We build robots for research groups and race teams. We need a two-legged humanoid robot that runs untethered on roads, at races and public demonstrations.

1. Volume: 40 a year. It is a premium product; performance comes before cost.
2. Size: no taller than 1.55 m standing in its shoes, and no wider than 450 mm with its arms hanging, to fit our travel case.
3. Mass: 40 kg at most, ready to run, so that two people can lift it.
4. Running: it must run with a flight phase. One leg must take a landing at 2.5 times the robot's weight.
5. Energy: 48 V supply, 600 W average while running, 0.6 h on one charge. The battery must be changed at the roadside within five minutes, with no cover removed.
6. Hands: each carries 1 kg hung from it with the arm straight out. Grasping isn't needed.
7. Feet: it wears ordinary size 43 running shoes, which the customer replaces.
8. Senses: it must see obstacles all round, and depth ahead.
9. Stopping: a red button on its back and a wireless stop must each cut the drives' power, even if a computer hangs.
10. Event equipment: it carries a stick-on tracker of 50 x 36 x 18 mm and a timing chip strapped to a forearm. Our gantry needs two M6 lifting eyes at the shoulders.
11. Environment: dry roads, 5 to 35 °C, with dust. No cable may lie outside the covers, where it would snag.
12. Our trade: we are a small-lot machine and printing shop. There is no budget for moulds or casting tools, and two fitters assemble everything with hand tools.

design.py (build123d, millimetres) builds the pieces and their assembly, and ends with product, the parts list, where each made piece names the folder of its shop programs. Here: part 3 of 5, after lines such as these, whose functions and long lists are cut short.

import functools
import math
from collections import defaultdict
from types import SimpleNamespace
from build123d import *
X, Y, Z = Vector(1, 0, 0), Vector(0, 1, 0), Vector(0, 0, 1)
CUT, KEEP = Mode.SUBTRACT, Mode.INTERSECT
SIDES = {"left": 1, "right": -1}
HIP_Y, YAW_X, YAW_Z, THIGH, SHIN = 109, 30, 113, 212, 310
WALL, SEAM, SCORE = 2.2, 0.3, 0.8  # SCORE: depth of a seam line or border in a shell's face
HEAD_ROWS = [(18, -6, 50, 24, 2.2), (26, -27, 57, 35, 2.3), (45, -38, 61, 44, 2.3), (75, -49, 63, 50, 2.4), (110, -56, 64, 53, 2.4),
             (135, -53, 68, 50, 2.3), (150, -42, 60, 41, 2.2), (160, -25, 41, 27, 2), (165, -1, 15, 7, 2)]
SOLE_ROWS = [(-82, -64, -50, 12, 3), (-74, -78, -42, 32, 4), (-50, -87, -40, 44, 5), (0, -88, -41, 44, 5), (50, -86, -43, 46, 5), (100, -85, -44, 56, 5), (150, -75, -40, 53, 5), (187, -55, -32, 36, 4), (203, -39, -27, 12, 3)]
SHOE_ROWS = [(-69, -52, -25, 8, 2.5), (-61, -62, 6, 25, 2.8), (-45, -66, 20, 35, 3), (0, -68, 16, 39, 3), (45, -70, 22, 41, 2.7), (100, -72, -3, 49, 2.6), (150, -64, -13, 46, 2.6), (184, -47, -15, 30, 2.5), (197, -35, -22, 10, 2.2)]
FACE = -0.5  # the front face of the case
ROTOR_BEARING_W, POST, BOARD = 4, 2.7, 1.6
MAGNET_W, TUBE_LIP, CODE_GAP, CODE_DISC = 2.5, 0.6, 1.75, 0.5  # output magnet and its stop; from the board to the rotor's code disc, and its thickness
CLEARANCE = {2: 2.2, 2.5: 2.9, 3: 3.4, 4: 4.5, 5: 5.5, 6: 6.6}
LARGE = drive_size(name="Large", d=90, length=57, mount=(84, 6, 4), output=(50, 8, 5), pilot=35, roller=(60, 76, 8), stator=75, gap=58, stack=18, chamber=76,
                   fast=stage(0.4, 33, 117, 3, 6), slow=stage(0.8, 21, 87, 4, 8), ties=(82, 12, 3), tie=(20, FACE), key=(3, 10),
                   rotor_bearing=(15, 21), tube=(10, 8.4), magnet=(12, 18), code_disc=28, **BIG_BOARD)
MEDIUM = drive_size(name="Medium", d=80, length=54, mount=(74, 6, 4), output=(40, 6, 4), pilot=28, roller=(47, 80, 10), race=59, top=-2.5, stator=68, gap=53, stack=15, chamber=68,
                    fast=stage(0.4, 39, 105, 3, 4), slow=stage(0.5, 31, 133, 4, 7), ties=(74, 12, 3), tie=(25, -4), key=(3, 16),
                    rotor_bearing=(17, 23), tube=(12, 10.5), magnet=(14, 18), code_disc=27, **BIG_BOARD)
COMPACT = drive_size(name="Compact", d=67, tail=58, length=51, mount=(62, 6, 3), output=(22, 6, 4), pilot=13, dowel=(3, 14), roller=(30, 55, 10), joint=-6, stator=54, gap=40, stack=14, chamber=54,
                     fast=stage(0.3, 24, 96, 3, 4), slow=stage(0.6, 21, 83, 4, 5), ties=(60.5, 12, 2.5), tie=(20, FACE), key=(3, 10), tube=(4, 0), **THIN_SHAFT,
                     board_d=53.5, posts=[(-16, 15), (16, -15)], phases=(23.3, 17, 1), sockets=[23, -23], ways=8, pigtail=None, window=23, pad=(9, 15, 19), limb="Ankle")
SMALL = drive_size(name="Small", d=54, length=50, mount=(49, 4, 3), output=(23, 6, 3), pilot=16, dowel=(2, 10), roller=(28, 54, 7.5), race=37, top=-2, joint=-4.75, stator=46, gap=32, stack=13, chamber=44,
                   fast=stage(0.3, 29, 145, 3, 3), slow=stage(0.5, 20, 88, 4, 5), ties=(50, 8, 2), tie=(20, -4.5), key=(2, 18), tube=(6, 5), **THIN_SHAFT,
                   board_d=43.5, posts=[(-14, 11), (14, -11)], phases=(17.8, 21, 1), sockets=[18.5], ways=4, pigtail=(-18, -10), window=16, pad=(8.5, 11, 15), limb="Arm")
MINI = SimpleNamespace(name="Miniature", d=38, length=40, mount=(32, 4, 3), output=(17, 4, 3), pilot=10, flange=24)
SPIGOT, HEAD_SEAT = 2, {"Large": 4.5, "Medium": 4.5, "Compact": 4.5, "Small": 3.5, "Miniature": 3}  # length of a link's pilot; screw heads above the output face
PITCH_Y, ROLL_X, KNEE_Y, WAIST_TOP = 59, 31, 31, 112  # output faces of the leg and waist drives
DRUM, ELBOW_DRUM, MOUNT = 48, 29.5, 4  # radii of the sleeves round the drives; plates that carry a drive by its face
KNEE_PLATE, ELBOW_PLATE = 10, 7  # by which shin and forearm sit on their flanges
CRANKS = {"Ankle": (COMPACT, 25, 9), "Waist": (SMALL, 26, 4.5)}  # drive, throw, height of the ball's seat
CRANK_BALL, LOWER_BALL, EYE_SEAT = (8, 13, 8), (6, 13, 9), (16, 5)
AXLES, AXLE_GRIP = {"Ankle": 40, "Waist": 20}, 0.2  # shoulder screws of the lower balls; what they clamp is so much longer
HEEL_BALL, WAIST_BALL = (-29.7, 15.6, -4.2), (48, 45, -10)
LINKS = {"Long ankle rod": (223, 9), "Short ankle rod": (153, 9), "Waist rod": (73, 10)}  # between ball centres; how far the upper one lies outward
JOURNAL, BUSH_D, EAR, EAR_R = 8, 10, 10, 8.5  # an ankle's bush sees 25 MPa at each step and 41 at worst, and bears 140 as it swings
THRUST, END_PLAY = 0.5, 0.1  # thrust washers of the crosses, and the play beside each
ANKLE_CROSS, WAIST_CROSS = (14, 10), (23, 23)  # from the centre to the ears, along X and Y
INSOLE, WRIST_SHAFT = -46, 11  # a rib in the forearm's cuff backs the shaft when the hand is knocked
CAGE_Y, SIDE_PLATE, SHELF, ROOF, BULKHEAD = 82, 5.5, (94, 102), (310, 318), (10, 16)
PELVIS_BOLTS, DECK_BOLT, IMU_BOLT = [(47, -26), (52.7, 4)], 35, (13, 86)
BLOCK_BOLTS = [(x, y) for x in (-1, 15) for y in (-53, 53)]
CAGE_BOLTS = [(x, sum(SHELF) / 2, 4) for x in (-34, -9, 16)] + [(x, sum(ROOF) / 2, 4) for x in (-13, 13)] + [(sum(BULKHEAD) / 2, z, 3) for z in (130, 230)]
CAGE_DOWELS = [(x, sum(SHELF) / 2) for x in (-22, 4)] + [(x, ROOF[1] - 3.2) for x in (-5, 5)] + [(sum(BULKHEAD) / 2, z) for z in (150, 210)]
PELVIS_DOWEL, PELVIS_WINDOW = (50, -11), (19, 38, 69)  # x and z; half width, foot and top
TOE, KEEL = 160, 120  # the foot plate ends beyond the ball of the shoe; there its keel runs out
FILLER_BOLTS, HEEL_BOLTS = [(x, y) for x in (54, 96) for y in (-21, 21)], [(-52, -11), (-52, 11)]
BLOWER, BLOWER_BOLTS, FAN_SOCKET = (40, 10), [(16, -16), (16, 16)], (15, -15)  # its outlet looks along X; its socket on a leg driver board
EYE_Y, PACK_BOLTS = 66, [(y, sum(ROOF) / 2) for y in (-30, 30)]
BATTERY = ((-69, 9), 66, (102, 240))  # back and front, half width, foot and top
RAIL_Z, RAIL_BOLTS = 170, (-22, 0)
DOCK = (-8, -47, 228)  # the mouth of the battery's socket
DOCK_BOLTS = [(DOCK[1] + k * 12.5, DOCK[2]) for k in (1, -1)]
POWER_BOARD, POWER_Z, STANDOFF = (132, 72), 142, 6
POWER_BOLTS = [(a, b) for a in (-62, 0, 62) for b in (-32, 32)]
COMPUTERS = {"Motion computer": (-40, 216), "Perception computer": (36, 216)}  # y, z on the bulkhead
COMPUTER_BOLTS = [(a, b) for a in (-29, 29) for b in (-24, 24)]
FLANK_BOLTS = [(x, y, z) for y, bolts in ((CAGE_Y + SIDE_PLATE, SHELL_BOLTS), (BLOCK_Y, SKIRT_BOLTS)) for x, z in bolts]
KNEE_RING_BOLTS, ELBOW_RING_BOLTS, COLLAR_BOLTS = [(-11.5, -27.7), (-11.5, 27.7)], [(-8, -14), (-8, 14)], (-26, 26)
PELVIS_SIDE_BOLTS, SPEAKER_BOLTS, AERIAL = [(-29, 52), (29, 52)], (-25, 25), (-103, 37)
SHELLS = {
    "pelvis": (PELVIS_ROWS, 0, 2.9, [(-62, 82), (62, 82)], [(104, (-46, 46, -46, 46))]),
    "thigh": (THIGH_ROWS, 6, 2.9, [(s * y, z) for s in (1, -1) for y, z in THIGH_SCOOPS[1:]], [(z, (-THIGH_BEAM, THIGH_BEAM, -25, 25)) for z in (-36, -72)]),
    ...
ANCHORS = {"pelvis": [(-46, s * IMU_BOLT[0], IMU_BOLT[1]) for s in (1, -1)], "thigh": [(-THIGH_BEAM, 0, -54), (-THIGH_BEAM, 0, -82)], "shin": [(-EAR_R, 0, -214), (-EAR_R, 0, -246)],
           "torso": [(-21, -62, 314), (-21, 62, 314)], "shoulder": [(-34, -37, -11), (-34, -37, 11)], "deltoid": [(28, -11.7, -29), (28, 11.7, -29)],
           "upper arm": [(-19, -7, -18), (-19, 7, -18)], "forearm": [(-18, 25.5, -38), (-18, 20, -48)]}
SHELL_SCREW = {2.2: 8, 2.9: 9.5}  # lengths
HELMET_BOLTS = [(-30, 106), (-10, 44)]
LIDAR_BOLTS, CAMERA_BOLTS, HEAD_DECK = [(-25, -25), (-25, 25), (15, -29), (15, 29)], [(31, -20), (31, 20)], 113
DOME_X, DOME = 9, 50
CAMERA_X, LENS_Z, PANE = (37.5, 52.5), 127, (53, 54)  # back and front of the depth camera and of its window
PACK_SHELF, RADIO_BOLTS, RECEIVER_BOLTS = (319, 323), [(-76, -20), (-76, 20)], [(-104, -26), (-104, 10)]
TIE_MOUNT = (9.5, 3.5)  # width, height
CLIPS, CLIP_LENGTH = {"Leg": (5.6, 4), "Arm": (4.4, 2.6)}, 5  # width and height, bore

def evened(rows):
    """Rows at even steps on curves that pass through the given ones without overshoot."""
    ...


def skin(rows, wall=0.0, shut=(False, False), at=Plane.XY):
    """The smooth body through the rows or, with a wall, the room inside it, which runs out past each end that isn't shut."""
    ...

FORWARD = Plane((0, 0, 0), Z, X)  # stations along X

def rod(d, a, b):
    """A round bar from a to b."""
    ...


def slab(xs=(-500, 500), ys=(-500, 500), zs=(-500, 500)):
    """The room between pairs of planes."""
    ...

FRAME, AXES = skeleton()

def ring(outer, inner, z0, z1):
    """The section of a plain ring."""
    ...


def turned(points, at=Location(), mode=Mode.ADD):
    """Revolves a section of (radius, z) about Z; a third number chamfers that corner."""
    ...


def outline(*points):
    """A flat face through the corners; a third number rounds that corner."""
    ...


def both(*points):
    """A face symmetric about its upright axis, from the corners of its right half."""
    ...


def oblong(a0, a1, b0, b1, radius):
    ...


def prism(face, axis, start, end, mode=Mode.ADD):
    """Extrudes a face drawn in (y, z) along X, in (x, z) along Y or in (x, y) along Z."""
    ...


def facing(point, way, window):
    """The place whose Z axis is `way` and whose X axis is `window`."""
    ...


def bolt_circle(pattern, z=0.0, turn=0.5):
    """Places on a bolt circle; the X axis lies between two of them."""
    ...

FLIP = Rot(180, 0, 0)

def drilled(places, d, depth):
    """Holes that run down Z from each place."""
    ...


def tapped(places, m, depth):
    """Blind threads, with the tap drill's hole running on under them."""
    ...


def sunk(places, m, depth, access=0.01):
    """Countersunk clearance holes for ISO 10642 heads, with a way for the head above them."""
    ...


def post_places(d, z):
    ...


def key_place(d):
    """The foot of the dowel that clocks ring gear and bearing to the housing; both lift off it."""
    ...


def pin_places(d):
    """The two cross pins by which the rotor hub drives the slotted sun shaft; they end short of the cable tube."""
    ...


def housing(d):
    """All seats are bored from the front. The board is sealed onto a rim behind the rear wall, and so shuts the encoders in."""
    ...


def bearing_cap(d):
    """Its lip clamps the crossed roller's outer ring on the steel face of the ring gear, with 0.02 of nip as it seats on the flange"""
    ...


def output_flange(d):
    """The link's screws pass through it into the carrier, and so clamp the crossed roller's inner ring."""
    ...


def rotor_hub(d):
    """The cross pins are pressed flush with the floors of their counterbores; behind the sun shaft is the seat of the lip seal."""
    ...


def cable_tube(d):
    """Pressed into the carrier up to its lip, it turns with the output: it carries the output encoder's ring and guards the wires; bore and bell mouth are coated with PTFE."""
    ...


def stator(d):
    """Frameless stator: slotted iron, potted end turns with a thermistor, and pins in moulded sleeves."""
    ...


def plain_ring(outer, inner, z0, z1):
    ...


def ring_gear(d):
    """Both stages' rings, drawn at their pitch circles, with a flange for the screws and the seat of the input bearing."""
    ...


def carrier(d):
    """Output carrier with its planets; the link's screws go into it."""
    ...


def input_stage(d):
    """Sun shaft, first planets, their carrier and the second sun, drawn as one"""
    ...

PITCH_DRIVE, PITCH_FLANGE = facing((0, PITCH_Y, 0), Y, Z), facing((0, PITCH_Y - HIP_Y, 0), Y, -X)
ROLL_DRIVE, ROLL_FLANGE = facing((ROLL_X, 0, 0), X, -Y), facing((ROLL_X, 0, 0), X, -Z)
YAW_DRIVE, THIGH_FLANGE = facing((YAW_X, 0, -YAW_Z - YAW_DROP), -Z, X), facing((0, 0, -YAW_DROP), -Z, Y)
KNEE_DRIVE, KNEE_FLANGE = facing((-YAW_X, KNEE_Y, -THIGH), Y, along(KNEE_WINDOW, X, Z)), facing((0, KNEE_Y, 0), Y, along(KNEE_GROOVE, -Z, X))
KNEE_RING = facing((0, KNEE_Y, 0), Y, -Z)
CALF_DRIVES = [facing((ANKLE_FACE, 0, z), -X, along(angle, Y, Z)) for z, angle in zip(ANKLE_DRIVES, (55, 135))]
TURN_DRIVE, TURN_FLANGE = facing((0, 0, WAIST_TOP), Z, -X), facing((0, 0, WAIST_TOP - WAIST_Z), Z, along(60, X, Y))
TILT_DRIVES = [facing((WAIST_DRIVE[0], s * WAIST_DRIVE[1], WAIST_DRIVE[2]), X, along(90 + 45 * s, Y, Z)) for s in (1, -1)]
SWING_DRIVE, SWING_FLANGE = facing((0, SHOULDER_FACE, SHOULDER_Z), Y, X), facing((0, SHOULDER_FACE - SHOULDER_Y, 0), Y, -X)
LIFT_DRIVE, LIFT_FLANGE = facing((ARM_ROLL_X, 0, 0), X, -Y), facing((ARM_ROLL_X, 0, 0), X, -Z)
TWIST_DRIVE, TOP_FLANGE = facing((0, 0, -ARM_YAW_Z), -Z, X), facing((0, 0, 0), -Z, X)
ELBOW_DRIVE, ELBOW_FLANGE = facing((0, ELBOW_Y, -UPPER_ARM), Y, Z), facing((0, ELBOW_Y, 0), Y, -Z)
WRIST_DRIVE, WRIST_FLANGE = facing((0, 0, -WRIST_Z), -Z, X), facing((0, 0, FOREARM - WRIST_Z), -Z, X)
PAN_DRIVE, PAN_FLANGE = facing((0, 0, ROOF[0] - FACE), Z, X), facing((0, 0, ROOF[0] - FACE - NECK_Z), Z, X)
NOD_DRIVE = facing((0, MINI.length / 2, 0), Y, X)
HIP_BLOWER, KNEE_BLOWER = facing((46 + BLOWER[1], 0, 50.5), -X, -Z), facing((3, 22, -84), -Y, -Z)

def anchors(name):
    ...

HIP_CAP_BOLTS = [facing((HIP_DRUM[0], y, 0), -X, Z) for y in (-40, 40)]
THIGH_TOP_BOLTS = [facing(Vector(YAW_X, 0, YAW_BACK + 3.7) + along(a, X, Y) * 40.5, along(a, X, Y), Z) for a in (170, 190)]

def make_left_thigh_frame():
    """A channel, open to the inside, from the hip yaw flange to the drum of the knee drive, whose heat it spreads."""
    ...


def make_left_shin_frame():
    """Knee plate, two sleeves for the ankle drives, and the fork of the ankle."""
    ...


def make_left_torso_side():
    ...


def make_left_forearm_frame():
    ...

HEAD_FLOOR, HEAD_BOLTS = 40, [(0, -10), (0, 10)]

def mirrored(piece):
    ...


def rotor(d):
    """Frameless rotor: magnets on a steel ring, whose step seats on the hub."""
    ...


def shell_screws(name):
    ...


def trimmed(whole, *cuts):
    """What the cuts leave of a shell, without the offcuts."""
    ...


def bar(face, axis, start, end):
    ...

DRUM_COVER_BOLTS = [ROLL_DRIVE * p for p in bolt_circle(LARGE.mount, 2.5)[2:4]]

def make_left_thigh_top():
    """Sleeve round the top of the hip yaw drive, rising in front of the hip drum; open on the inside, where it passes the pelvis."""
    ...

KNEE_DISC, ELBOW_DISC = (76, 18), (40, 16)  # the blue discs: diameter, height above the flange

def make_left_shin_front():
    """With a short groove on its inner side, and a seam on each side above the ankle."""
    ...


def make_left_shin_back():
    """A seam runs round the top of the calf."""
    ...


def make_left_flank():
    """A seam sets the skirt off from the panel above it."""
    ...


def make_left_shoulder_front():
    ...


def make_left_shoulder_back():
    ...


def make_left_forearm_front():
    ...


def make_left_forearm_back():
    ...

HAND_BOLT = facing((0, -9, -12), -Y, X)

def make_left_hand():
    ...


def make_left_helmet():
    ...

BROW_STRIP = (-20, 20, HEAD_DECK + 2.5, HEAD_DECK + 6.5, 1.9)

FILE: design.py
def make_brow_strip():
    """A diffuser, lit through the visor by the camera's status lamp."""
    with BuildPart() as part:
        add(skin(HEAD_ROWS, WALL - SEAM, (True, True)))
        prism(Face(oblong(*BROW_STRIP).outer_wire().offset_2d(-SEAM)), X, 40, 99, KEEP)
        add(skin(HEAD_ROWS, 1.5 * WALL, (True, True)), mode=CUT)
    return part.part


def make_foot_filler():
    """Fills the shoe's toe box, and gives the laces an instep to pull on"""
    with BuildPart() as part:
        add(skin(SHOE_ROWS, WALL + 0.2, (True, True), FORWARD))
        prism(outline((44, INSOLE + 6), (TOE + 0.5, INSOLE + 6), (TOE + 0.5, INSOLE), (178, INSOLE), (178, 22), (74, 22), (44, -12)), Y, -60, 60, KEEP)
        add((skin(SHOE_ROWS, WALL + 3, (True, True), FORWARD) & bar(outline((40, -28), (106, -28), (126, -37), (TOE, -37), (TOE, 30), (40, 30)), Y, -60, 60)).solid(), mode=CUT)
        prism(outline((40, INSOLE), (KEEL + 5, INSOLE), (KEEL + 5, INSOLE + 7), (82, -31), (82, -22), (40, -22)), Y, -EAR_R - 0.5, EAR_R + 0.5, CUT)  # over the keel
        drilled([Pos(a, b, INSOLE + 6) * FLIP for a, b in FILLER_BOLTS], 5, 10)
    return part.part


def make_heel_form():
    """Fills the shoe's counter, which closes over it; it ends below the sweep of shin and rods"""
    with BuildPart() as part:
        add(skin(SHOE_ROWS, WALL + 0.2, (True, True), FORWARD))
        prism(outline((-80, INSOLE + 6), (0, INSOLE + 6), (0, -24, 8), (-24, -14, 12), (-80, -14)), Y, -60, 60, KEEP)
        prism(outline((-61, -24, 20), (5, -31), (5, 31), (-61, 24, 20)), Z, -28, 0, CUT)
        prism(outline((-45, -20, 4), (5, -24), (5, 24), (-45, 20, 4)), Z, INSOLE, 0, CUT)
        drilled([Pos(a, b, INSOLE + 6) * FLIP for a, b in HEEL_BOLTS], 5, 10)
    return part.part


def make_battery_rail():
    with BuildPart() as part:
        add(slab((-40, 8), (BATTERY[1] + 0.3, CAGE_Y), (RAIL_Z - 8, RAIL_Z + 8)))
        add(slab(ys=(0, BATTERY[1] + 3.3), zs=(RAIL_Z - 4.2, RAIL_Z + 4.2)), mode=CUT)
        tapped([facing((x, CAGE_Y, RAIL_Z), Y, X) for x in RAIL_BOLTS], 3, 8)
        tapped([facing((-40, 75, RAIL_Z), -X, Z)], 4, 10)
    return part.part


def make_back_bracket():
    """Two blocks that pass through the back shell to the cage's roof, and the shelf of the race equipment."""
    with BuildPart() as part:
        prism(oblong(-116, -58, -48, 48, 8), Z, *PACK_SHELF)
        for s in (1, -1):
            add(slab((-70, -48), (s * 22, s * 38), (ROOF[0] - 1, PACK_SHELF[0])))
        drilled([facing((-70, y, z), -X, Z) for y, z in PACK_BOLTS], CLEARANCE[4], 22)
        drilled([Pos(x, y, PACK_SHELF[1]) for x, y in RADIO_BOLTS], CLEARANCE[3], 4)
        drilled([Pos(-72, 0, PACK_SHELF[1])], 14, 4)
        drilled([Pos(*AERIAL, PACK_SHELF[1])], CLEARANCE[6], 4)
        sunk([Pos(x, y, PACK_SHELF[1]) for x, y in RECEIVER_BOLTS], 3, 4)
    return part.part


# ---------------------------------------------------------------- bought units
def make_shoe_sole():
    with BuildPart() as part:
        add(skin(SOLE_ROWS, at=FORWARD))
        add((skin(SHOE_ROWS, -SEAM, (True, True), FORWARD) & slab(zs=(INSOLE - 2, 99))).solid(), mode=CUT)
        prism(outline((-48, -60, 2), (10, -57, 6), (48, -66, 0.5), (5, -68, 8), (-46, -67, 2)), Y, -60, 60, CUT)  # the window through the foam
        prism(outline(*TREAD), Y, -70, 70, CUT)
        add((bar(outline((60, -66), (112, -65), (165, -49), (165, -51), (112, -67), (60, -68)), Y, -70, 70) - skin(SOLE_ROWS, 1.5, at=FORWARD)).solids(), mode=CUT)  # the plate's seam
    return trimmed(part.part)


TREAD = [(62, -99), (62, -81), (112, -79, 150), (160, -65, 120), (210, -30), (210, -99)]


def make_shoe_tread():
    with BuildPart() as part:
        add(skin(SOLE_ROWS, at=FORWARD))
        prism(outline(*TREAD), Y, -70, 70, KEEP)
    return part.part


# Overlays on the upper, seen from the side: heel counter, three stays, a forefoot rib and the toe cap.
OVERLAYS = [[(-80, -37), (-18, -37), (-20, -24, 5), (-52, -8, 10), (-80, -8)], *([(x, -39), (x + 6, -39), (x + 34, -6), (x + 28, -6)] for x in (2, 16, 30)),
            [(128, -37), (132, -37), (104, -10), (100, -10)], [(160, -31), (190, -26), (190, 0), (174, 0)]]


def make_shoe_upper():
    with BuildPart() as part:
        add(skin(SHOE_ROWS, at=FORWARD))
        for corners in OVERLAYS:
            add((skin(SHOE_ROWS, -0.9, at=FORWARD) & bar(outline(*corners), Y, -60, 60)).solids())
        add(slab(zs=(INSOLE - 2, 99)), mode=KEEP)
        add((skin(SHOE_ROWS, WALL, (True, True), FORWARD) & slab(zs=(INSOLE, 99))).solid(), mode=CUT)
        prism(outline((-62, 9), (-30, 0, 30), (0, -12, 30), (30, 0, 30), (64, 30), (-62, 30)), Y, -60, 60, CUT)
    return part.part


@functools.cache
def make_left_lace():
    """Five crossings over the instep, and the bow."""
    rows = [r for r in evened(SHOE_ROWS) if 30 < r[0] < 170]

    def instep(x, y):
        a, b = next((a, b) for a, b in zip(rows, rows[1:]) if a[0] <= x <= b[0])
        _, low, high, half, n = (u + (v - u) * (x - a[0]) / (b[0] - a[0]) for u, v in zip(a, b))
        return Vector(x, y, (low + high) / 2 + (high - low) / 2 * (1 - abs(y / half) ** n) ** (1 / n) + 2.8)

    with BuildPart() as part:
        for k in range(5):
            middle = instep(70 + 13 * k, 0)
            add(Solid.make_sphere(2.5).moved(Pos(middle)))
            for end in (instep(70 + 13 * k + a, b) for a in (-6.5, 6.5) for b in (-17, 17)):
                add(rod(3.6, middle, end))
        for end in (instep(63.5 + 13 * k, b) for k in range(6) for b in (-17, 17)):
            add(Solid.make_sphere(2.4).moved(Pos(end)))
        for s in (1, -1):
            add(Solid.make_torus(9, 1.5).moved(Pos(instep(70, 0)) * Rot(s * 42, 5, 0) * Pos(0, s * 10.8, 0)))
    return part.part


def make_timing_band():
    with BuildPart() as part:
        turned([(20.1, -166), (25, -166, 1), (26.5, -146, 1), (21.8, -146)])
        turned([(0, 23), (19, 23), (19, 34, 3), (0, 34)], facing((0, 0, -156), -Y, X))
    return part.part


def make_lifting_eye():
    with BuildPart() as part:
        turned([(0, -6), (3, -6), (3, 0), (7, 0), (7, 20, 2), (3.5, 20), (3.5, 25), (0, 25)])
        with Locations(Pos(0, 0, 34.5) * Rot(90, 0, 0)):
            Torus(10.5, 2.8)
    return part.part


# Sockets of the bought units, in their link's frame: unit, plug, mouth, way out, row of pins, width.
SOCKETS = {
    "pack": ("Battery", "XT60", DOCK, X, Y, 16),
    "inertial": ("Inertial unit", "JST GH 4", (51.5, -IMU_BOLT[0] - 4, IMU_BOLT[1] - 5), -Y, X, 6.5),
    "buses": ("Motion computer", "JST PH 16", (32, -38, 200), X, Y, 34),
    "balance": ("Motion computer", "JST GH 4", (32, -16, 208), X, Y, 6.5),
    "remote": ("Motion computer", "JST GH 4", (32, -30, 234), X, Y, 6.5),
    "link a": ("Motion computer", "JST GH 4", (32, -16, 222), X, Y, 6.5),
    "link b": ("Perception computer", "JST GH 4", (32, 9, 222), X, Z, 6.5),
    "supply": ("Perception computer", "JST XH 2", (32, 9, 205), X, Z, 7.6),
    "senses": ("Perception computer", "JST GH 8", (24, 22, 244), Z, Y, 11.5),
    "voice": ("Perception computer", "JST GH 2", (24, 40, 244), Z, Y, 4),
    "speaker": ("Speaker", "JST GH 2", (30, 0, 296), -Z, Y, 4),
    "camera": ("Depth camera", "JST GH 4", (CAMERA_X[0], 8, 126), -X, Y, 6.5),
    "lidar": ("Lidar", "JST GH 4", (-10, 0, 131), Z, Y, 6.5),
    "radio": ("Radio", "JST GH 4", (-72, 0, PACK_SHELF[1]), -Z, Y, 6.5),
    "stop": ("Stop receiver", "JST PH 4", (-82, -10, 302), X, Y, 10),
}


def sockets_of(unit):
    for name, plug, mouth, way, row, width in SOCKETS.values():
        if name == unit:
            thick, deep = {"XT60": (8.4, 8), "JST XH": (6, 5), "JST PH": (4.8, 4.6), "JST GH": (4.4, 3.2)}[plug[:6]]
            add(slab((-width / 2, width / 2), (-thick / 2, thick / 2), (-deep, 0)).moved(facing(mouth, way, row)), mode=CUT)


def make_battery():
    (back, front), half, (foot, top) = BATTERY
    with BuildPart() as part:
        prism(outline((back, -half, 14), (front, -half, 3), (front, half, 3), (back, half, 14)), Z, foot, top)
        add([slab((-40, 6), (-half - 3, half + 3), (RAIL_Z - 4, RAIL_Z + 4)), slab((-48, -40), (-80, 80), (RAIL_Z - 6, RAIL_Z + 6))])
        drilled([facing((-48, s * 75, RAIL_Z), -X, Z) for s in (1, -1)], CLEARANCE[4], 8)
        prism(oblong(-35, 35, top - 32, top - 14, 6), X, back, back + 12, CUT)  # grip
        add(slab((DOCK[0], front), (-half, DOCK[1] + 19), (DOCK[2] - 10, top)), mode=CUT)
        sockets_of("Battery")
        add(pack_contacts())
    return part.part


def pack_contacts():
    return [rod(3.5, (-8, y, 0), (-0.5, y, 0)).moved(Pos(DOCK)) for y in (-3.6, 3.6)]

def make_battery_plug():
    """Screwed to the bulkhead: the pack slides onto it, and is changed without opening the torso"""
    x, y, z = DOCK
    with BuildPart() as part:
        prism(oblong(y - 7.8, y + 7.8, z - 4, z + 4, 1), X, x - 7.5, x + 0.5)
        chamfer(part.edges().group_by(Axis.X)[0], 0.8)
        prism(oblong(y - 8.5, y + 8.5, z - 7.5, z + 7.5, 1), X, x + 0.5, BULKHEAD[0] - 3)
        prism(oblong(y - 17, y + 17, z - 7.5, z + 7.5, 3), X, BULKHEAD[0] - 3, BULKHEAD[0])
        drilled([facing((BULKHEAD[0], *p), X, Z) for p in DOCK_BOLTS], CLEARANCE[3], 3)
        add(pack_contacts(), mode=CUT)
    return part.part


def computer(name):
    y, z = COMPUTERS[name]
    with BuildPart() as part:
        prism(oblong(y - 33, y + 33, z - 28, z + 28, 3), X, BULKHEAD[1], 32)
        corners = [facing((32, y + a, z + b), X, Z) for a, b in COMPUTER_BOLTS]
        drilled(corners, 10, 12)
        drilled(corners, CLEARANCE[3], 16)
        if name == "Perception computer":  # heat sink and fan
            add([slab((32, 42), (y - 15 + 5 * k, y - 13 + 5 * k), (z - 19, z + 19)) for k in range(9)])
            prism(oblong(y - 15, y + 27, z - 19, z + 19, 3), X, 42, 51)
            turned(ring(35, 16, -7, 0), facing((51, y + 6, z), X, Z), CUT)
        sockets_of(name)
    return part.part


def make_motion_computer():
    return computer("Motion computer")


def make_perception_computer():
    return computer("Perception computer")


def make_inertial_unit():
    y, z = IMU_BOLT
    with BuildPart() as part:
        prism(oblong(-y - 4, y + 4, z - 8.5, z + 10, 1), X, 46, 56)
        drilled([facing((56, s * y, z), X, Z) for s in (1, -1)], CLEARANCE[3], 10)
        sockets_of("Inertial unit")
    return part.part


def make_speaker():
    with BuildPart() as part:
        prism(oblong(-30, 30, 296, ROOF[1], 4), X, 21, 37)
        prism(oblong(-18, 18, 300, 314, 6.9), X, 35, 37, CUT)
        drilled([facing((37, y, sum(ROOF) / 2), X, Z) for y in SPEAKER_BOLTS], CLEARANCE[3], 16)
        drilled([facing((37, y, sum(ROOF) / 2), X, Z) for y in SPEAKER_BOLTS], 6.2, 12)
        sockets_of("Speaker")
    return part.part


def make_lidar():
    """Hangs from the head's deck with its dome downward."""
    with BuildPart() as part:
        add(rod(DOME, (DOME_X, 0, 74), (DOME_X, 0, HEAD_DECK)))
        fillet(part.edges().sort_by(Axis.Z)[0], 22)
        turned(ring(48, 0, HEAD_DECK, HEAD_DECK + 18))
        prism(outline((-29, -29, 4), (19, -33, 4), (19, 33, 4), (-29, 29, 4)), Z, HEAD_DECK, HEAD_DECK + 2.5)
        drilled([Pos(x, y, HEAD_DECK + 2.5) for x, y in LIDAR_BOLTS], 2.5, 2.5)
        sockets_of("Lidar")
    return part.part


def make_depth_camera():
    with BuildPart() as part:
        prism(oblong(-27, 27, HEAD_DECK, 135, 4), X, *CAMERA_X)
        prism(oblong(27.5, CAMERA_X[0] + 1, -23, 23, 1), Z, HEAD_DECK, HEAD_DECK + 2.5)
        drilled([facing((CAMERA_X[1], y, LENS_Z), X, Z) for y in (-19, 0, 19)], 9, 1.5)
        drilled([Pos(x, y, HEAD_DECK + 2.5) for x, y in CAMERA_BOLTS], 2.5, 2.5)
        sockets_of("Depth camera")
    return part.part


def make_radio():
    with BuildPart() as part:
        prism(oblong(-98, -59, -26, 26, 6), Z, PACK_SHELF[1], 350)
        fillet(part.edges().group_by(Axis.Z)[-1], 3)
        drilled([Pos(x, y, PACK_SHELF[1]) * FLIP for x, y in RADIO_BOLTS], 3, 8)
        sockets_of("Radio")
    return part.part


def make_race_tracker():
    with BuildPart() as part:
        prism(oblong(-96, -60, -25, 25, 8), Z, 350, 368)
        fillet(part.edges().group_by(Axis.Z)[-1], 5)
    return part.part


def make_stop_receiver():
    with BuildPart() as part:
        prism(outline((-82, PACK_SHELF[0]), (-110, PACK_SHELF[0]), (-110, 262, 10), (-98, 243, 4), (-82, 243, 4)), Y, -34, 46)
        for x in (-105, -96, -87):
            prism(oblong(x - 1.5, x + 1.5, 262, 300, 1.4), Y, -35.5, 47.5)
        drilled([Pos(x, y, PACK_SHELF[0]) for x, y in RECEIVER_BOLTS], 3, 8)
        drilled([Pos(*AERIAL, PACK_SHELF[0])], 6, 8)
        drilled([STOP_BUTTON], 16, 14)
        drilled([STOP_BUTTON], 15, 30)
        sockets_of("Stop receiver")
    return part.part


STOP_BUTTON, STOP_DEPTH, STOP_TRAVEL = facing((-110, 0, 285), -X, Z), 28, 2


def make_stop_switch():
    """Its contact block passes through the receiver's case, and has its four lugs in front of it."""
    with BuildPart() as part:
        turned([(0, -STOP_DEPTH), (7.2, -STOP_DEPTH), (7.2, -12), (8, -12), (8, 0), (10, 0), (10, 3), (5.05, 3), (5.05, 0), (6.05, 0), (6.05, -5), (0, -5)])
    return part.part


def make_stop_button():
    with BuildPart() as part:
        turned([(0, -2), (6, -2), (6, 0), (5, 0), (5, 3 + STOP_TRAVEL), (14, 3 + STOP_TRAVEL), (14, 11, 3), (0, 11)])
    return part.part


def make_aerial():
    with BuildPart() as part:
        turned([(0, -10), (3, -10), (3, 0), (11, 0), (11, 14, 3), (0, 14)])
    return part.part


def make_board_spacer():
    with BuildPart() as part:
        with BuildSketch():
            RegularPolygon(2.75, 6, major_radius=False)
        extrude(amount=STANDOFF)
        add(rod(3, (0, 0, 0), (0, 0, -6)))
        drilled([Pos(0, 0, STANDOFF)], 3, 5)
    return part.part


def make_blower():
    """It draws in at its top and blows along X; the wheel is drawn as part of the case"""
    half, height = BLOWER[0] / 2, BLOWER[1]
    with BuildPart() as part:
        prism(outline((-half, -half, 12), (half, -half, 3), (half, half, 3), (-half, half, 12)), Z, 0, height)
        turned([(8, 1), (18, 1), (18, height - 1), (13, height - 1), (13, height), (8, height)], mode=CUT)
        add(slab((12, half), (-11, 11), (1, height - 1)), mode=CUT)
        add([slab((7, 16), (-0.4, 0.4), (2, height - 2)).rotate(Axis.Z, 40 * k) for k in range(9)])
        drilled([Pos(*p, height) for p in BLOWER_BOLTS], CLEARANCE[3], height)
    return part.part


def make_insert():
    return plain_ring(5, 4, -8, 0)


def cable_clip(limb):
    """It closes round a lead's sleeve, and is drawn shut"""
    size, bore = CLIPS[limb]
    with BuildPart() as part:
        prism(both((size / 2, 0), (size / 2, size, 1.5)), X, -CLIP_LENGTH / 2, CLIP_LENGTH / 2)
        drilled([facing((CLIP_LENGTH / 2, 0, size / 2), X, Z)], bore, CLIP_LENGTH)
    return part.part


def make_leg_cable_clip():
    return cable_clip("Leg")


def make_arm_cable_clip():
    return cable_clip("Arm")


def make_tie_mount():
    width, height = TIE_MOUNT
    with BuildPart() as part:
        prism(oblong(-width / 2, width / 2, -width / 2, width / 2, 1), Z, 0, 1.2)
        add(slab((-3, 3), (-2, 2), (1.2, height)))
        add(slab((-1.6, 1.6), zs=(1.2, height - 1)), mode=CUT)
    return part.part


# ---------------------------------------------------------------- the four drive sizes, and the right-hand pieces
def make_large_housing():
    return housing(LARGE)


def make_large_stator():
    return stator(LARGE)


def make_large_rotor_hub():
    return rotor_hub(LARGE)


def make_large_rotor():
    return rotor(LARGE)


def make_large_ring_gear():
    return ring_gear(LARGE)


def make_large_input_stage():
    return input_stage(LARGE)


def make_large_planet_carrier():
    return carrier(LARGE)


def make_large_bearing_cap():
    return bearing_cap(LARGE)


def make_large_output_flange():
    return output_flange(LARGE)


def make_large_cable_tube():
    return cable_tube(LARGE)


def make_medium_housing():
    return housing(MEDIUM)


def make_medium_stator():
    return stator(MEDIUM)


def make_medium_rotor_hub():
    return rotor_hub(MEDIUM)


def make_medium_rotor():
    return rotor(MEDIUM)


def make_medium_ring_gear():
    return ring_gear(MEDIUM)


def make_medium_input_stage():
    return input_stage(MEDIUM)


def make_medium_planet_carrier():
    return carrier(MEDIUM)


def make_medium_output_flange():
    return output_flange(MEDIUM)


def make_medium_cable_tube():
    return cable_tube(MEDIUM)


def make_compact_housing():
    return housing(COMPACT)


def make_compact_stator():
    return stator(COMPACT)


def make_compact_rotor_hub():
    return rotor_hub(COMPACT)


def make_compact_rotor():
    return rotor(COMPACT)


def make_compact_ring_gear():
    return ring_gear(COMPACT)


def make_compact_input_stage():
    return input_stage(COMPACT)


def make_compact_planet_carrier():
    return carrier(COMPACT)


def make_compact_bearing_cap():
    return bearing_cap(COMPACT)


def make_compact_output_flange():
    return output_flange(COMPACT)


def make_compact_sensor_shaft():
    return cable_tube(COMPACT)


def make_small_housing():
    return housing(SMALL)


def make_small_stator():
    return stator(SMALL)


def make_small_rotor_hub():
    return rotor_hub(SMALL)


def make_small_rotor():
    return rotor(SMALL)


def make_small_ring_gear():
    return ring_gear(SMALL)


def make_small_input_stage():
    return input_stage(SMALL)


def make_small_planet_carrier():
    return carrier(SMALL)


def make_small_output_flange():
    return output_flange(SMALL)


def make_small_cable_tube():
    return cable_tube(SMALL)


def make_right_torso_side():
    return mirrored(make_left_torso_side())


def make_right_helmet():
    return mirrored(make_left_helmet())


def make_right_shoulder_back():
    return mirrored(make_left_shoulder_back())


def make_right_shoulder_front():
    return mirrored(make_left_shoulder_front())


def make_right_flank():
    return mirrored(make_left_flank())


def make_right_forearm_frame():
    return mirrored(make_left_forearm_frame())


def make_right_forearm_back():
    return mirrored(make_left_forearm_back())


def make_right_forearm_front():
    return mirrored(make_left_forearm_front())


def make_right_hand():
    return mirrored(make_left_hand())


def make_right_thigh_top():
    return mirrored(make_left_thigh_top())


def make_right_thigh_frame():
    return mirrored(make_left_thigh_frame())


def make_right_shin_frame():
    return mirrored(make_left_shin_frame())


def make_right_shin_back():
    return mirrored(make_left_shin_back())


def make_right_shin_front():
    return mirrored(make_left_shin_front())


def make_right_lace():
    return mirrored(make_left_lace())


# ---------------------------------------------------------------- putting it together
PLACES, BODIES = defaultdict(list), defaultdict(list)
JOINS, JOINTS, STOPS, COUPLES, LOOPS, DRIVES, ORDER, UNITS = [], [], [], [], [], [], [], {}
# Rated and peak torque in N m and speed in degrees a second, at the joint; ankles and waist near the middle of their travel.
# They ask 16 to 22 and 46 to 67 kPa of shear in the motors' air gaps, with 94% through the gears; each driver backs off as its winding nears 100 C.
# A small drive loses 14 W in its copper at its rated torque, 8 W with the payload at full reach, and 125 W at its peak.
RATINGS = {"hip pitch": (45, 120, 1150), "hip roll": (45, 120, 1150), "knee": (45, 140, 1150), "hip yaw": (24, 70, 1430), "waist yaw": (24, 70, 860),
           "ankle pitch": (35, 90, 1430), "ankle roll": (18, 45, 1430), "waist roll": (36, 110, 570), "waist pitch": (36, 110, 570),
           "shoulder pitch": (10, 30, 1150), "shoulder roll": (10, 30, 1150), "arm yaw": (10, 30, 1150), "elbow": (10, 30, 1150),
           "wrist roll": (1.7, 5, 570), "neck yaw": (1.7, 5, 290), "neck pitch": (1.7, 5, 290)}


def point(place, *local):
    return (place * Pos(*local)).position


def way_of(place, local):
    return point(place, local) - place.position


def copy(piece, body, place):
    PLACES[piece].append(place)
    BODIES[body].append(f"{piece}-{len(PLACES[piece])}")
    return BODIES[body][-1]


def step(names, place, way, travel, steps=ORDER, aside=None):
    """One step of the order; aside: a second move, where the straight way out is short."""
    moves = {"path": [way_of(place, way) * travel, aside]} if aside else {"from": way_of(place, way), "travel": travel}
    steps.append({"put": names, **(moves if steps else {})})


def fit(piece, body, place, way=Z, travel=70, steps=ORDER, **joins):
    """Adds a copy, which comes from `way` in its own frame, and its joins by kind."""
    name = copy(piece, body, place)
    step([name], place, way, travel, steps)
    JOINS.extend([name, other, kind] for kind, other in joins.items())
    return name


def fasten(standard, m, length, body, places, steps=ORDER, deep=2, aside=None):
    """One step of screws that all come from the same side; deep: how far their heads are sunk.
    Threads in metal get medium thread lock, which is not listed as a join"""
    kind = {"ISO4762": "Cap screw M", "ISO10642": "Countersunk screw M", "ISO7380": "Button screw M", "TAPPING": "Shell screw "}[standard]
    names = [copy(f"{kind}{m}x{length}", body, place) for place in places]
    step(names, places[0], Z, length + deep, steps, aside)
    return names


def group(name, inner, place, way, travel=70, steps=ORDER, aside=None):
    steps.append({"group": name, "steps": inner})
    step([f"@{name}"], place, way, 5 if aside else travel, steps, aside)


def hinge(name, parent, child, place, way=Z, **more):
    JOINTS.append({"name": name, "type": "hinge", "on": parent, "moves": child, "at": place.position, "axis": way_of(place, way), **more})


def rate(joint, by, **more):
    rated, peak, speed = RATINGS[joint.removeprefix("left ").removeprefix("right ")]
    DRIVES.append({"joint": joint, "by": by, "rated": rated, "peak": peak, "speed": speed, "brake": False, **more})


def build_drive(d, joint, fixed, moving, case, flange):
    """Builds one drive on the bench. case and flange: the places of its housing and of its output."""
    n, rotor, steps = d.name, f"{joint} rotor", []
    put = functools.partial(fit, steps=steps)
    shell = put(f"{n} housing", fixed, case)
    put("Dowel {}x{}".format(*d.key), fixed, case * key_place(d), Z, 12, press=shell)
    coils = put(f"{n} stator", fixed, case, glue=shell)
    spun = []
    hub = fit(f"{n} rotor hub", rotor, case, steps=spun)
    for place in pin_places(d):
        fit("Dowel 2x8", rotor, case * place, Z, 30, spun, press=hub)
    fit(f"Lip seal {d.tube[0]}", rotor, case * Pos(0, 0, d.board + CODE_GAP + CODE_DISC), -Z, 12, spun, press=hub)
    magnets = fit(f"{n} rotor", rotor, case, steps=spun, glue=hub)
    ball = f"Rotor bearing {d.rotor_bearing[0]}"
    for z, way in ((d.front, Z), (d.rear, -Z)):
        rings = [copy(f"{ball} inner ring", rotor, case * Pos(0, 0, z)), copy(f"{ball} outer ring", fixed, case * Pos(0, 0, z))]
        step(rings, case, way, 30, spun)
        JOINS.append([rings[0], hub, "press"])
    JOINS.append([rings[1], shell, "glue"])  # the front bearing floats under its wave washer
    group(rotor, spun, case, Z, 70, steps)
    put(f"Wave washer {d.rotor_bearing[1]}", fixed, case * Pos(0, 0, d.front))
    gears = [copy(f"{n} ring gear", fixed, case), copy(f"{n} input stage", rotor, case)]
    step(gears, case, Z, 70, steps)
    JOINS.append([gears[1], hub, "glue"])  # the pins carry the torque; the compound takes up their play
    pressed = []  # the gear set's carrier comes loose; it lies on an anvil that bears between its planets while bearing, flange and dowel are pressed on
    output = fit(f"{n} planet carrier", moving, flange, steps=pressed)
    roller = [copy(f"{n} output bearing inner ring", moving, flange), copy(f"{n} output bearing outer ring", fixed, case)]
    step(roller, case, Z, 30, pressed)
    JOINS.append([roller[0], output, "press"])
    fit(f"{n} output flange", moving, flange, steps=pressed, press=roller[0])
    fit("Dowel {}x{}".format(*d.dowel), moving, flange * Pos(-d.output[0] / 2, 0, 3) * FLIP, -Z, steps=pressed, press=output)
    group(f"{joint} output", pressed, case, Z, 70, steps)
    if not d.bolted:
        put(f"{n} bearing cap", fixed, case)
    fasten("ISO4762" if d.bolted else "ISO10642", d.ties[2], d.tie[0], fixed, [case * p for p in bolt_circle(d.ties, d.tie[1])], steps)
    put(f"Code disc {d.code_disc}", rotor, case * Pos(0, 0, d.board + CODE_GAP), -Z, glue=hub)
    sensed = []
    tube = fit(f"{n} {'cable tube' if d.tube[1] else 'sensor shaft'}", moving, flange, steps=sensed, press=output)
    fit(f"Encoder magnet {d.magnet[0]}", moving, flange * Pos(0, 0, d.board - BOARD + TUBE_LIP), steps=sensed, glue=tube)
    group(f"{joint} encoder", sensed, case, -Z, 70, steps)
    put(f"{d.limb} thermal pad", fixed, case * Pos(0, 0, d.wall_back) * FLIP, glue=shell)
    board = put(f"{d.limb} driver board", fixed, case * Pos(0, 0, d.board) * FLIP, solder=coils, glue=shell)  # on a film of silicone sealant
    fasten("ISO4762", 2, 5, fixed, [case * p for p in post_places(d, d.board - BOARD)], steps)
    put(f"Dust washer {d.wiper[0]}", fixed, case * Pos(0, 0, d.board - BOARD) * FLIP, Z, 12, glue=board)
    hinge(rotor, fixed, rotor, case)
    sense = next(j["axis"] for j in JOINTS if j["name"] == joint).dot(way_of(case, Z))
    COUPLES.append({"follows": rotor, "drive": joint, "ratio": d.ratio * round(sense), "between": [gears[1], output], "unit": True})
    UNITS[joint] = SimpleNamespace(size=d, case=case, flange=flange, board=board, motor=[coils, magnets], housing=shell, body=fixed)
    return steps


def mount_drive(d, joint, case, flange, plate, back, steps=ORDER, bodies=None, head="ISO10642", aside=None, screws_aside=None):
    """Screws a drive to its link, by its back or by its face, through a plate so thick."""
    fixed, moving = bodies or AXES[joint][:2]
    if d is MINI:
        parts = [copy("Miniature actuator case", fixed, case), copy("Miniature actuator output", moving, flange)]
        step(parts, case, Z if back else -Z, 12, steps)
        UNITS[joint] = SimpleNamespace(size=d, case=case, flange=flange, motor=parts, housing=parts[0])
    else:
        group(f"{joint} drive", build_drive(d, joint, fixed, moving, case, flange), case, Z if back else -Z, 60, steps, aside)
    m = d.mount[2]
    seat = case * Pos(0, 0, -d.length - plate) * FLIP if back else case * Pos(0, 0, FACE + plate)
    UNITS[joint].last = fasten(head, m, 2 * ((plate + 2 * m) // 2), fixed, [seat * p for p in bolt_circle(d.mount)], steps, aside=screws_aside)[-1]
    if not bodies:
        rate(joint, UNITS[joint].motor)


def bolt_on(piece, joint, place, body=None, inner=None, seat=None, sideways=None, steps=ORDER, head="ISO10642", **way_in):
    """Screws a link to a drive's output; `inner` are the steps of a group that it heads."""
    unit, body = UNITS[joint], body or AXES[joint][1]
    d, name = unit.size, None
    if inner:
        group(body, inner, unit.flange, Z, 60, aside=sideways)
    else:
        name = copy(piece, body, place)
        step([name], unit.flange, Z, 8, steps)
    seat = seat or HEAD_SEAT[d.name]
    length = seat + 5 + (seat > 3) if d is MINI else 2 * math.ceil(seat / 2 + (4 if d is SMALL else 5.7))
    fasten(head, d.output[2], length, body, [unit.flange * p for p in bolt_circle(d.output, seat)], steps, **way_in)
    return name


def crank_place(kind, case, ball, length, outward):
    """The crank's frame when its rod reaches the ball; of the two ways, the one that points outward."""
    _, throw, seat = CRANKS[kind]
    p = point(case.inverse(), ball) - Z * (seat + CRANK_BALL[2] / 2)
    spread = math.degrees(math.acos((p.length ** 2 + throw ** 2 - length ** 2) / (2 * throw * math.hypot(p.X, p.Y))))
    return max((case * Rot(0, 0, math.degrees(math.atan2(p.Y, p.X)) + k * spread) for k in (1, -1)), key=lambda place: way_of(place, X).dot(outward))


def crank_drive(kind, name, body, case, pin, piece):
    """A drive that works a push rod; pin: the place of the rod's lower ball, Z outward."""
    flange = crank_place(kind, case, pin.position, LINKS[piece][0], way_of(pin, Z))
    hinge(name, body, name, case)
    mount_drive(CRANKS[kind][0], name, case, flange, MOUNT, kind == "Waist", bodies=(body, name))


def link_rod(kind, name, piece, pin, far_body):
    """The crank and its ball-ended rod."""
    flange, body, (_, throw, seat), (centres, offset) = UNITS[name].flange, name.replace("crank", "rod"), CRANKS[kind], LINKS[piece]
    bolt_on(f"{kind} crank", name, flange, name)
    top, steps = flange * Pos(throw, 0, seat + CRANK_BALL[2] / 2), []
    up = (top.position - pin.position).normalized()
    outward = max((up.cross(way_of(flange, Z * s)) for s in (1, -1)), key=way_of(pin, Z).dot)
    place = facing(pin.position, up, outward.cross(up)) * Rot(math.degrees(math.asin(offset / centres)), 0, 0)
    link = fit(piece, body, place, steps=steps)
    for ball, owner, (bore, _, _), axis in ((top, name, CRANK_BALL, X), (pin, far_body, LOWER_BALL, Y)):
        eye = facing(ball.position, way_of(place, axis), way_of(place, Z))
        rings = [copy(f"Rod end race {bore}", body, eye), copy(f"Rod end ball {bore}", owner, ball)]
        step(rings, eye, Z, 12, steps)
        JOINS.append([rings[0], link, "press"])
    group(body, steps, flange, Z, 60)
    fit("Washer", name, top * Pos(0, 0, CRANK_BALL[2] / 2), Z, 10)
    fasten("ISO7380", 4, 6, name, [top * Pos(0, 0, CRANK_BALL[2] / 2 + 1)])
    JOINTS.append({"name": body, "type": "ball", "on": name, "moves": body, "at": top.position, "axis": up, "range": [-90, 90]})
    LOOPS.append({"type": "ball", "between": [body, far_body], "at": pin.position, "axis": way_of(pin, Z)})


def ball_axle(kind, pin, body):
    """A ground shoulder passes right through balls and ear; the thread lies beyond them and only clamps."""
    head = pin * Pos(0, 0, LOWER_BALL[2] / 2)
    fit(f"Shoulder bolt 6x{AXLES[kind]}", body, head)
    fit("Lock nut", body, head * Pos(0, 0, -AXLES[kind] - AXLE_GRIP) * FLIP, Z, 12)


def fit_cross(piece, body, gaps, way):
    """A cross with its four thrust washers."""
    steps = []
    block = fit(piece, body, FRAME[body], steps=steps)
    for axis, gap in zip((X, Y, -X, -Y), 2 * gaps):
        fit("Thrust washer", body, FRAME[body] * facing(axis * (gap - THRUST - END_PLAY), axis, Z), Z, 10, steps, glue=block)
    group(body, steps, FRAME[body], way, 40)
    return block


def journals(yoke, body, frame, axis, gap, block, block_body, through=False):
    """Bushes into a yoke's ears, and the journals through them into the cross."""
    seats = [frame * facing(axis * s * gap, axis * s, Z) for s in (1, -1)]
    for seat in seats:
        fit("Journal bush", body, seat, Z, 25, press=yoke)
    for seat in seats[:1] if through else seats:
        fit("Journal 8x40" if through else "Journal 8x20", block_body, seat * Pos(0, 0, EAR) * FLIP, -Z, 45, press=block)


for name, (parent, child, _, way, (low, high), angle) in AXES.items():
    hinge(name, parent, child, FRAME[child], way, range=[low - angle, high - angle])
PELVIS, WAIST, TORSO, NECK, HEAD = (FRAME[k] for k in ("pelvis", "waist", "torso", "neck", "head"))
ABOUT_X, ABOUT_Z = {1: Location(), -1: FLIP}, {1: Location(), -1: Rot(0, 0, 180)}  # a piece that both sides share is turned over for the right


def handed(place, s):
    """A left-hand place on the side s."""
    p, z, x = (Vector(v.X, s * v.Y, v.Z) for v in (place.position, way_of(place, Z), way_of(place, X)))
    return facing(p, z, x)


def close_shell(name, piece, body, place, steps=ORDER, halves=("back", "front")):
    """One half of a shell is screwed to the frame, and the two halves to each other."""
    d, s = SHELLS[name][2], -1 if piece.startswith("Right") else 1
    for half in halves:
        fit(f"{piece} {half}", body, place, X if half == "front" else -X, 90, steps)
        if (half == "front") == (ANCHORS[name][0][0] > 0):
            fasten("ISO7380", 3, 8, body, [place * handed(p, s) * Pos(0, 0, 3) for p in anchors(name)], steps, deep=40)
    if "front" in halves:
        fasten("TAPPING", d, SHELL_SCREW[d], body, [place * handed(p, s) for p in shell_screws(name)], steps, deep=70)


def cover(piece, body, place, way, bolts, seat, length=8, steps=ORDER, travel=70):
    """A cover with its M3 screws, whose heads sit so far above the frame."""
    name = fit(piece, body, place, way, travel, steps)
    fasten("ISO7380", 3, length, body, [place * p * Pos(0, 0, seat) for p in bolts], steps, deep=20)
    return name


def build_pelvis():
    for side, s in SIDES.items():
        half, steps = PELVIS * ABOUT_Z[s], ORDER if s > 0 else []
        block = fit("Pelvis half", "pelvis", half, steps=steps)
        fit("Dowel 5x10", "pelvis", half * facing((PELVIS_DOWEL[0], 5, PELVIS_DOWEL[1]), -Y, X), Z, 20, steps, press=block)
        mount_drive(LARGE, f"{side} hip pitch", half * PITCH_DRIVE, FRAME[f"{side} hip"] * ABOUT_X[s] * PITCH_FLANGE, MOUNT, False, steps)
    group("right pelvis", steps, PELVIS, -Y)
    for s in (1, -1):
        fasten("ISO4762", 4, 16, "pelvis", [PELVIS * ABOUT_Z[s] * facing((x, 8, z), Y, X) for x, z in PELVIS_BOLTS])
    cover("Blower", "pelvis", PELVIS * HIP_BLOWER, -Z, [Pos(*p) * FLIP for p in BLOWER_BOLTS], 0, 16)
    steps = []
    fit("Pelvis deck", "pelvis", PELVIS, steps=steps)
    mount_drive(MEDIUM, "waist yaw", PELVIS * TURN_DRIVE, WAIST * TURN_FLANGE, MOUNT, False, steps)
    group("deck", steps, PELVIS, Z)
    fasten("ISO10642", 4, 14, "pelvis", [PELVIS * Pos(a * DECK_BOLT, b * DECK_BOLT, WAIST_TOP + FACE + MOUNT) for a in (1, -1) for b in (1, -1)])
    cover("Inertial unit", "pelvis", PELVIS, X, [facing((46, s * IMU_BOLT[0], IMU_BOLT[1]), X, Z) for s in (1, -1)], 10, 16)


def build_waist():
    plate = bolt_on("Waist plate", "waist yaw", WAIST, deep=30)
    fit("Spine guide", "waist", WAIST * TURN_FLANGE * Pos(0, 0, 10), Z, 40, press=plate)
    centre = fit_cross("Waist cross", "waist cross", WAIST_CROSS, Z)
    journals(plate, "waist", WAIST, X, WAIST_CROSS[0], centre, "waist cross")
    block = fit("Waist block", "torso", TORSO)
    journals(block, "torso", TORSO, Y, WAIST_CROSS[1], centre, "waist cross")
    x, y, z = WAIST_BALL
    for (side, s), drive, a, b in zip(SIDES.items(), TILT_DRIVES, ("pitch", "roll"), ("roll", "pitch")):
        name, pin = f"{side} waist crank", WAIST * facing((x, s * y, z), Y * s, X)
        crank_drive("Waist", name, "torso", TORSO * drive, pin, "Waist rod")
        link_rod("Waist", name, "Waist rod", pin, "waist")
        ball_axle("Waist", pin, "waist")
        rate(f"waist {a}", UNITS[name].motor, **{"with": f"waist {b}"})


def build_cage():
    fit("Torso shelf", "torso", TORSO)
    fasten("ISO10642", 5, 16, "torso", [TORSO * Pos(x, y, SHELF[1]) for x, y in BLOCK_BOLTS])
    outside = CAGE_Y + SIDE_PLATE
    for side, s in SIDES.items():
        steps = []
        plate = fit(f"{side.title()} torso side", "torso", TORSO, steps=steps)
        for x, z in CAGE_DOWELS:
            fit("Dowel 3x10", "torso", TORSO * facing((x, s * outside, z), -Y * s, X), -Z, 12, steps, press=plate)
        mount_drive(SMALL, f"{side} shoulder pitch", TORSO * handed(SWING_DRIVE, s), FRAME[f"{side} shoulder"] * ABOUT_X[s] * SWING_FLANGE, MOUNT, False, steps)
        fit("Battery rail", "torso", TORSO * Pos(0, 0, RAIL_Z) * ABOUT_X[s] * Pos(0, 0, -RAIL_Z), -Y, 10, steps)
        fasten("ISO10642", 3, 12, "torso", [TORSO * facing((x, s * outside, RAIL_Z), Y * s, X) for x in RAIL_BOLTS], steps)
        group(f"{side} side", steps, TORSO, Y * s)
        for member, (low, high) in (("shelf", SHELF), ("bulkhead", (SHELF[1], ROOF[0])), ("roof", ROOF)):
            if s > 0 and member == "bulkhead":
                fit("Bulkhead", "torso", TORSO, -Y, 180)
            if s > 0 and member == "roof":
                steps = []
                fit("Torso roof", "torso", TORSO, steps=steps)
                mount_drive(MINI, "neck yaw", TORSO * PAN_DRIVE, NECK * PAN_FLANGE, MOUNT, False, steps)
                group("roof", steps, TORSO, -Y)
            bolts = [bolt for bolt in CAGE_BOLTS if low < bolt[1] < high]
            fasten("ISO10642", bolts[0][2], 12, "torso", [TORSO * facing((x, s * outside, z), Y * s, X) for x, z, _ in bolts])


def build_electronics():
    spots = [facing((BULKHEAD[1], a, POWER_Z + b), X, Z) for a, b in POWER_BOLTS]
    step([copy("Board spacer", "torso", TORSO * p) for p in spots], TORSO, X, 10)
    fit("Power board", "torso", POWER_PLACE)
    fasten("ISO7380", 3, 6, "torso", [TORSO * p * Pos(0, 0, STANDOFF + BOARD) for p in spots])
    for name, (y, z) in COMPUTERS.items():
        cover(name, "torso", TORSO, X, [facing((BULKHEAD[1], y + a, z + b), X, Z) for a, b in COMPUTER_BOLTS], 4)
    cover("Battery plug", "torso", TORSO, -X, [facing((BULKHEAD[0], *p), -X, Z) for p in DOCK_BOLTS], 3)
    cover("Speaker", "torso", TORSO, X, [facing((21, y, sum(ROOF) / 2), X, Z) for y in SPEAKER_BOLTS], 4)


def build_head():
    bolt_on("Neck bracket", "neck yaw", NECK, seat=19, deep=40)
    mount_drive(MINI, "neck pitch", NECK * NOD_DRIVE, HEAD * NOD_DRIVE, MOUNT, True)
    bolt_on("Head bracket", "neck pitch", HEAD)
    cover("Collar", "neck", NECK, Z, [PAN_FLANGE * Pos(x, 0, 19) for x in COLLAR_BOLTS], 3)
    core = fit("Head frame", "head", HEAD)
    fasten("ISO10642", 4, 14, "head", [HEAD * Pos(a, b, HEAD_FLOOR + 8) for a, b in HEAD_BOLTS], deep=70)
    for unit, bolts in (("Lidar", LIDAR_BOLTS), ("Depth camera", CAMERA_BOLTS)):
        fit(unit, "head", HEAD)
        fasten("TAPPING", 2.2, 8, "head", [HEAD * Pos(x, y, HEAD_DECK + 2.5) for x, y in bolts], deep=25)
    steps = []
    visor = fit("Visor", "head", HEAD, steps=steps, glue=core)
    fit("Camera window", "head", HEAD, -X, 30, steps, glue=visor)
    group("visor", steps, HEAD, X)
    fit("Brow strip", "head", HEAD, X, 20, glue=visor)
    for side, s in SIDES.items():
        fit(f"{side.title()} helmet", "head", HEAD, Y * s)
        fasten("TAPPING", 2.2, 6.5, "head", [HEAD * facing((x, s * 37, z), Y * s, X) for x, z in HELMET_BOLTS], deep=20)


def build_shoulder(side, s):
    shoulder, deltoid, steps = f"{side} shoulder", f"{side} deltoid", []
    root, ball = FRAME[shoulder] * ABOUT_X[s], FRAME[deltoid]
    bolt_on("Shoulder link", f"{side} shoulder pitch", root, deep=40)
    mount_drive(SMALL, f"{side} shoulder roll", root * LIFT_DRIVE, ball * LIFT_FLANGE, 6, True)
    fit("Shoulder bracket", deltoid, ball, steps=steps)
    mount_drive(SMALL, f"{side} arm yaw", ball * TWIST_DRIVE, FRAME[f"{side} upper arm"] * ABOUT_Z[s] * TOP_FLANGE, 5, True, steps, head="ISO7380")
    close_shell("deltoid", "Deltoid", deltoid, ball, steps)
    bolt_on(None, f"{side} shoulder roll", None, inner=steps, deep=10)
    close_shell("shoulder", f"{side.title()} shoulder", shoulder, FRAME[shoulder])
    ORDER.append({"put": [copy(f"{side.title()} flank", "torso", TORSO)], "path": [way_of(TORSO, move) for move in (Y * s * 26, Z * -55, Y * s * 100)]})  # in under the arm
    fasten("ISO7380", 3, 8, "torso", [TORSO * facing((x, s * (y + 3), z), Y * s, X) for x, y, z in FLANK_BOLTS], deep=30)


def close_torso():
    close_shell("torso", "Torso", "torso", TORSO, halves=["back"])
    fit("Battery", "torso", TORSO, -X, 90)
    fasten("ISO7380", 4, 16, "torso", [TORSO * facing((-48, s * 75, RAIL_Z), -X, Z) for s in (1, -1)], deep=20)
    close_shell("torso", "Torso", "torso", TORSO, halves=["front"])
    fit("Chest strip", "torso", TORSO, X, 20, glue="Torso front-1")
    fit("Back bracket", "torso", TORSO, -X)
    fasten("ISO4762", 4, 30, "torso", [TORSO * facing((-70, y, z), -X, Z) for y, z in PACK_BOLTS])
    radio = cover("Radio", "torso", TORSO, Z, [Pos(x, y, PACK_SHELF[1]) * FLIP for x, y in RADIO_BOLTS], 4)
    fit("Race tracker", "torso", TORSO, -X, glue=radio)  # taped on for the race
    fit("Stop receiver", "torso", TORSO, -X)
    fasten("ISO10642", 3, 10, "torso", [TORSO * Pos(x, y, PACK_SHELF[1]) for x, y in RECEIVER_BOLTS])
    button = TORSO * STOP_BUTTON
    stop = [copy("Stop switch", "torso", button), copy("Stop button", "stop button", button)]
    step(stop, button, Z, 40)
    JOINTS.append({"name": "stop button", "type": "slide", "on": "torso", "moves": "stop button", "at": button.position, "axis": way_of(button, -Z), "range": [0, STOP_TRAVEL], "holds_by": stop})
    STOPS.extend({"joint": "stop button", "at": end, "between": stop} for end in (0, STOP_TRAVEL))
    fit("Aerial", "torso", TORSO * Pos(*AERIAL, PACK_SHELF[1]))
    step([copy("Lifting eye", "torso", TORSO * Pos(0, s * EYE_Y, ROOF[1])) for s in (1, -1)], TORSO, Z, 30)

def close_joint(name, joint, frame, outside, ring_thick, plate, disc, bolts):
    """The cap on the inside of a knee or elbow, and the ring and blue disc on its outside."""
    unit, (upper, lower) = UNITS[joint], AXES[joint][:2]
    fit(f"Inner {name} cap", upper, unit.case * Pos(0, 0, -unit.size.length - ring_thick) * FLIP, Z, 12, snap=frame)
    rim = cover(f"{name.title()} ring", lower, outside, Z, [Pos(*p, plate) for p in bolts], 3, travel=20)
    fit(f"{name.title()} disc", lower, outside * Pos(0, 0, disc[1] - 1.5), Z, 10, glue=rim)  # on tape that peels, to reach the ring's screws


def build_arm(side, s):
    upper, forearm, hand = bodies = [f"{side} {k}" for k in ("upper arm", "forearm", "hand")]
    at = {body: FRAME[body] for body in bodies} | {upper: FRAME[upper] * ABOUT_Z[s]}
    humerus = bolt_on("Upper arm frame", f"{side} arm yaw", at[upper], seat=6, head="ISO4762", aside=way_of(at[upper], -Y) * 30)
    mount_drive(SMALL, f"{side} elbow", at[upper] * ELBOW_DRIVE, at[forearm] * handed(ELBOW_FLANGE, s), 4, True)
    close_shell("upper arm", "Upper arm", upper, FRAME[upper])
    steps = []
    fit(f"{side.title()} forearm frame", forearm, at[forearm], steps=steps)
    mount_drive(MINI, f"{side} wrist roll", at[forearm] * WRIST_DRIVE, at[hand] * WRIST_FLANGE, MOUNT, True, steps, head="ISO7380", screws_aside=way_of(at[forearm], -Y * s) * 50)
    bolt_on("Wrist shaft", f"{side} wrist roll", at[hand] * WRIST_FLANGE, steps=steps, head="ISO7380")
    close_shell("forearm", f"{side.title()} forearm", forearm, at[forearm], steps)
    bolt_on(None, f"{side} elbow", None, inner=steps, deep=4)
    close_joint("elbow", f"{side} elbow", humerus, at[forearm] * handed(ELBOW_FLANGE, s), 4, ELBOW_PLATE, ELBOW_DISC, ELBOW_RING_BOLTS)
    if side == "right":
        fit("Timing band", forearm, at[forearm], -Z, 90, tie="Right forearm front-1")
    cover(f"{side.title()} hand", hand, at[hand], -Z, [handed(HAND_BOLT, s)], 0, 12, travel=40)


def build_leg(side, s):
    hip, upper, thigh, shin, block, foot = bodies = [f"{side} {k}" for k in ("hip", "upper thigh", "thigh", "shin", "ankle cross", "foot")]
    at, steps = {body: FRAME[body] for body in bodies} | {hip: FRAME[hip] * ABOUT_X[s]}, []
    bolt_on("Hip link", f"{side} hip pitch", at[hip], deep=30, aside=way_of(at[hip], X) * 90)
    mount_drive(LARGE, f"{side} hip roll", at[hip] * ROLL_DRIVE, at[upper] * ROLL_FLANGE, 7, True, aside=way_of(at[hip], Y) * 110)
    fit("Hip drum cover", hip, at[hip], Y)
    fasten("ISO10642", 4, 10, hip, [at[hip] * p for p in DRUM_COVER_BOLTS])
    bracket = fit("Hip bracket", upper, at[upper], steps=steps)
    mount_drive(MEDIUM, f"{side} hip yaw", at[upper] * YAW_DRIVE, at[thigh] * handed(THIGH_FLANGE, s), 7, True, steps, head="ISO7380")
    fit(f"{side.title()} thigh top", upper, at[upper], Z, 150, steps)
    for p in THIGH_TOP_BOLTS:
        fasten("ISO7380", 3, 8, upper, [at[upper] * p * Pos(0, 0, 3)], steps, deep=8)
    bolt_on(None, f"{side} hip roll", None, inner=steps, deep=40, sideways=way_of(at[upper], Y * s) * 110)
    fit("Thigh hatch", upper, at[upper], X, 40, glue=bracket)  # on tape that peels, to reach the flange's screws
    cover("Hip cap", hip, at[hip], -X, HIP_CAP_BOLTS, 4)
    femur = bolt_on(f"{side.title()} thigh frame", f"{side} hip yaw", at[thigh], seat=8, head="ISO4762", aside=way_of(at[thigh], -Y * s) * 60)
    mount_drive(LARGE, f"{side} knee", at[thigh] * handed(KNEE_DRIVE, s), at[shin] * handed(KNEE_FLANGE, s), 7, True)
    cover("Blower", thigh, at[thigh] * handed(KNEE_BLOWER, s), Z, [Pos(*p) for p in BLOWER_BOLTS], BLOWER[1], 16)
    close_shell("thigh", "Thigh", thigh, at[thigh])

    frame = bolt_on(f"{side.title()} shin frame", f"{side} knee", at[shin], deep=4)
    x, y, z = HEEL_BALL
    cranks, pins = [f"{side} {k} ankle crank" for k in ("outer", "inner")], [at[foot] * facing((x, k * y, z), Y * k, X) for k in (s, -s)]
    rods = ("Long ankle rod", "Short ankle rod")
    for name, drive, pin, piece in zip(cranks, CALF_DRIVES, pins, rods):
        crank_drive("Ankle", name, shin, at[shin] * handed(drive, s), pin, piece)
    centre = fit_cross("Ankle cross", block, ANKLE_CROSS, -Z)
    journals(frame, shin, at[shin] * Pos(0, 0, -SHIN), Y, ANKLE_CROSS[1], centre, block, through=True)
    plate = fit("Foot plate", foot, at[foot], -Z, 40)
    journals(plate, foot, at[foot], X, ANKLE_CROSS[0], centre, block)
    for name, piece, pin in zip(cranks[::-1], rods[::-1], pins[::-1]):
        link_rod("Ankle", name, piece, pin, foot)
    ball_axle("Ankle", pins[0], foot)
    for name, a, b in zip(cranks, ("pitch", "roll"), ("roll", "pitch")):
        rate(f"{side} ankle {a}", UNITS[name].motor, **{"with": f"{side} ankle {b}"})
    close_joint("knee", f"{side} knee", femur, at[shin] * handed(KNEE_RING, s), 7, KNEE_PLATE, KNEE_DISC, KNEE_RING_BOLTS)
    close_shell("shin", f"{side.title()} shin", shin, at[shin])
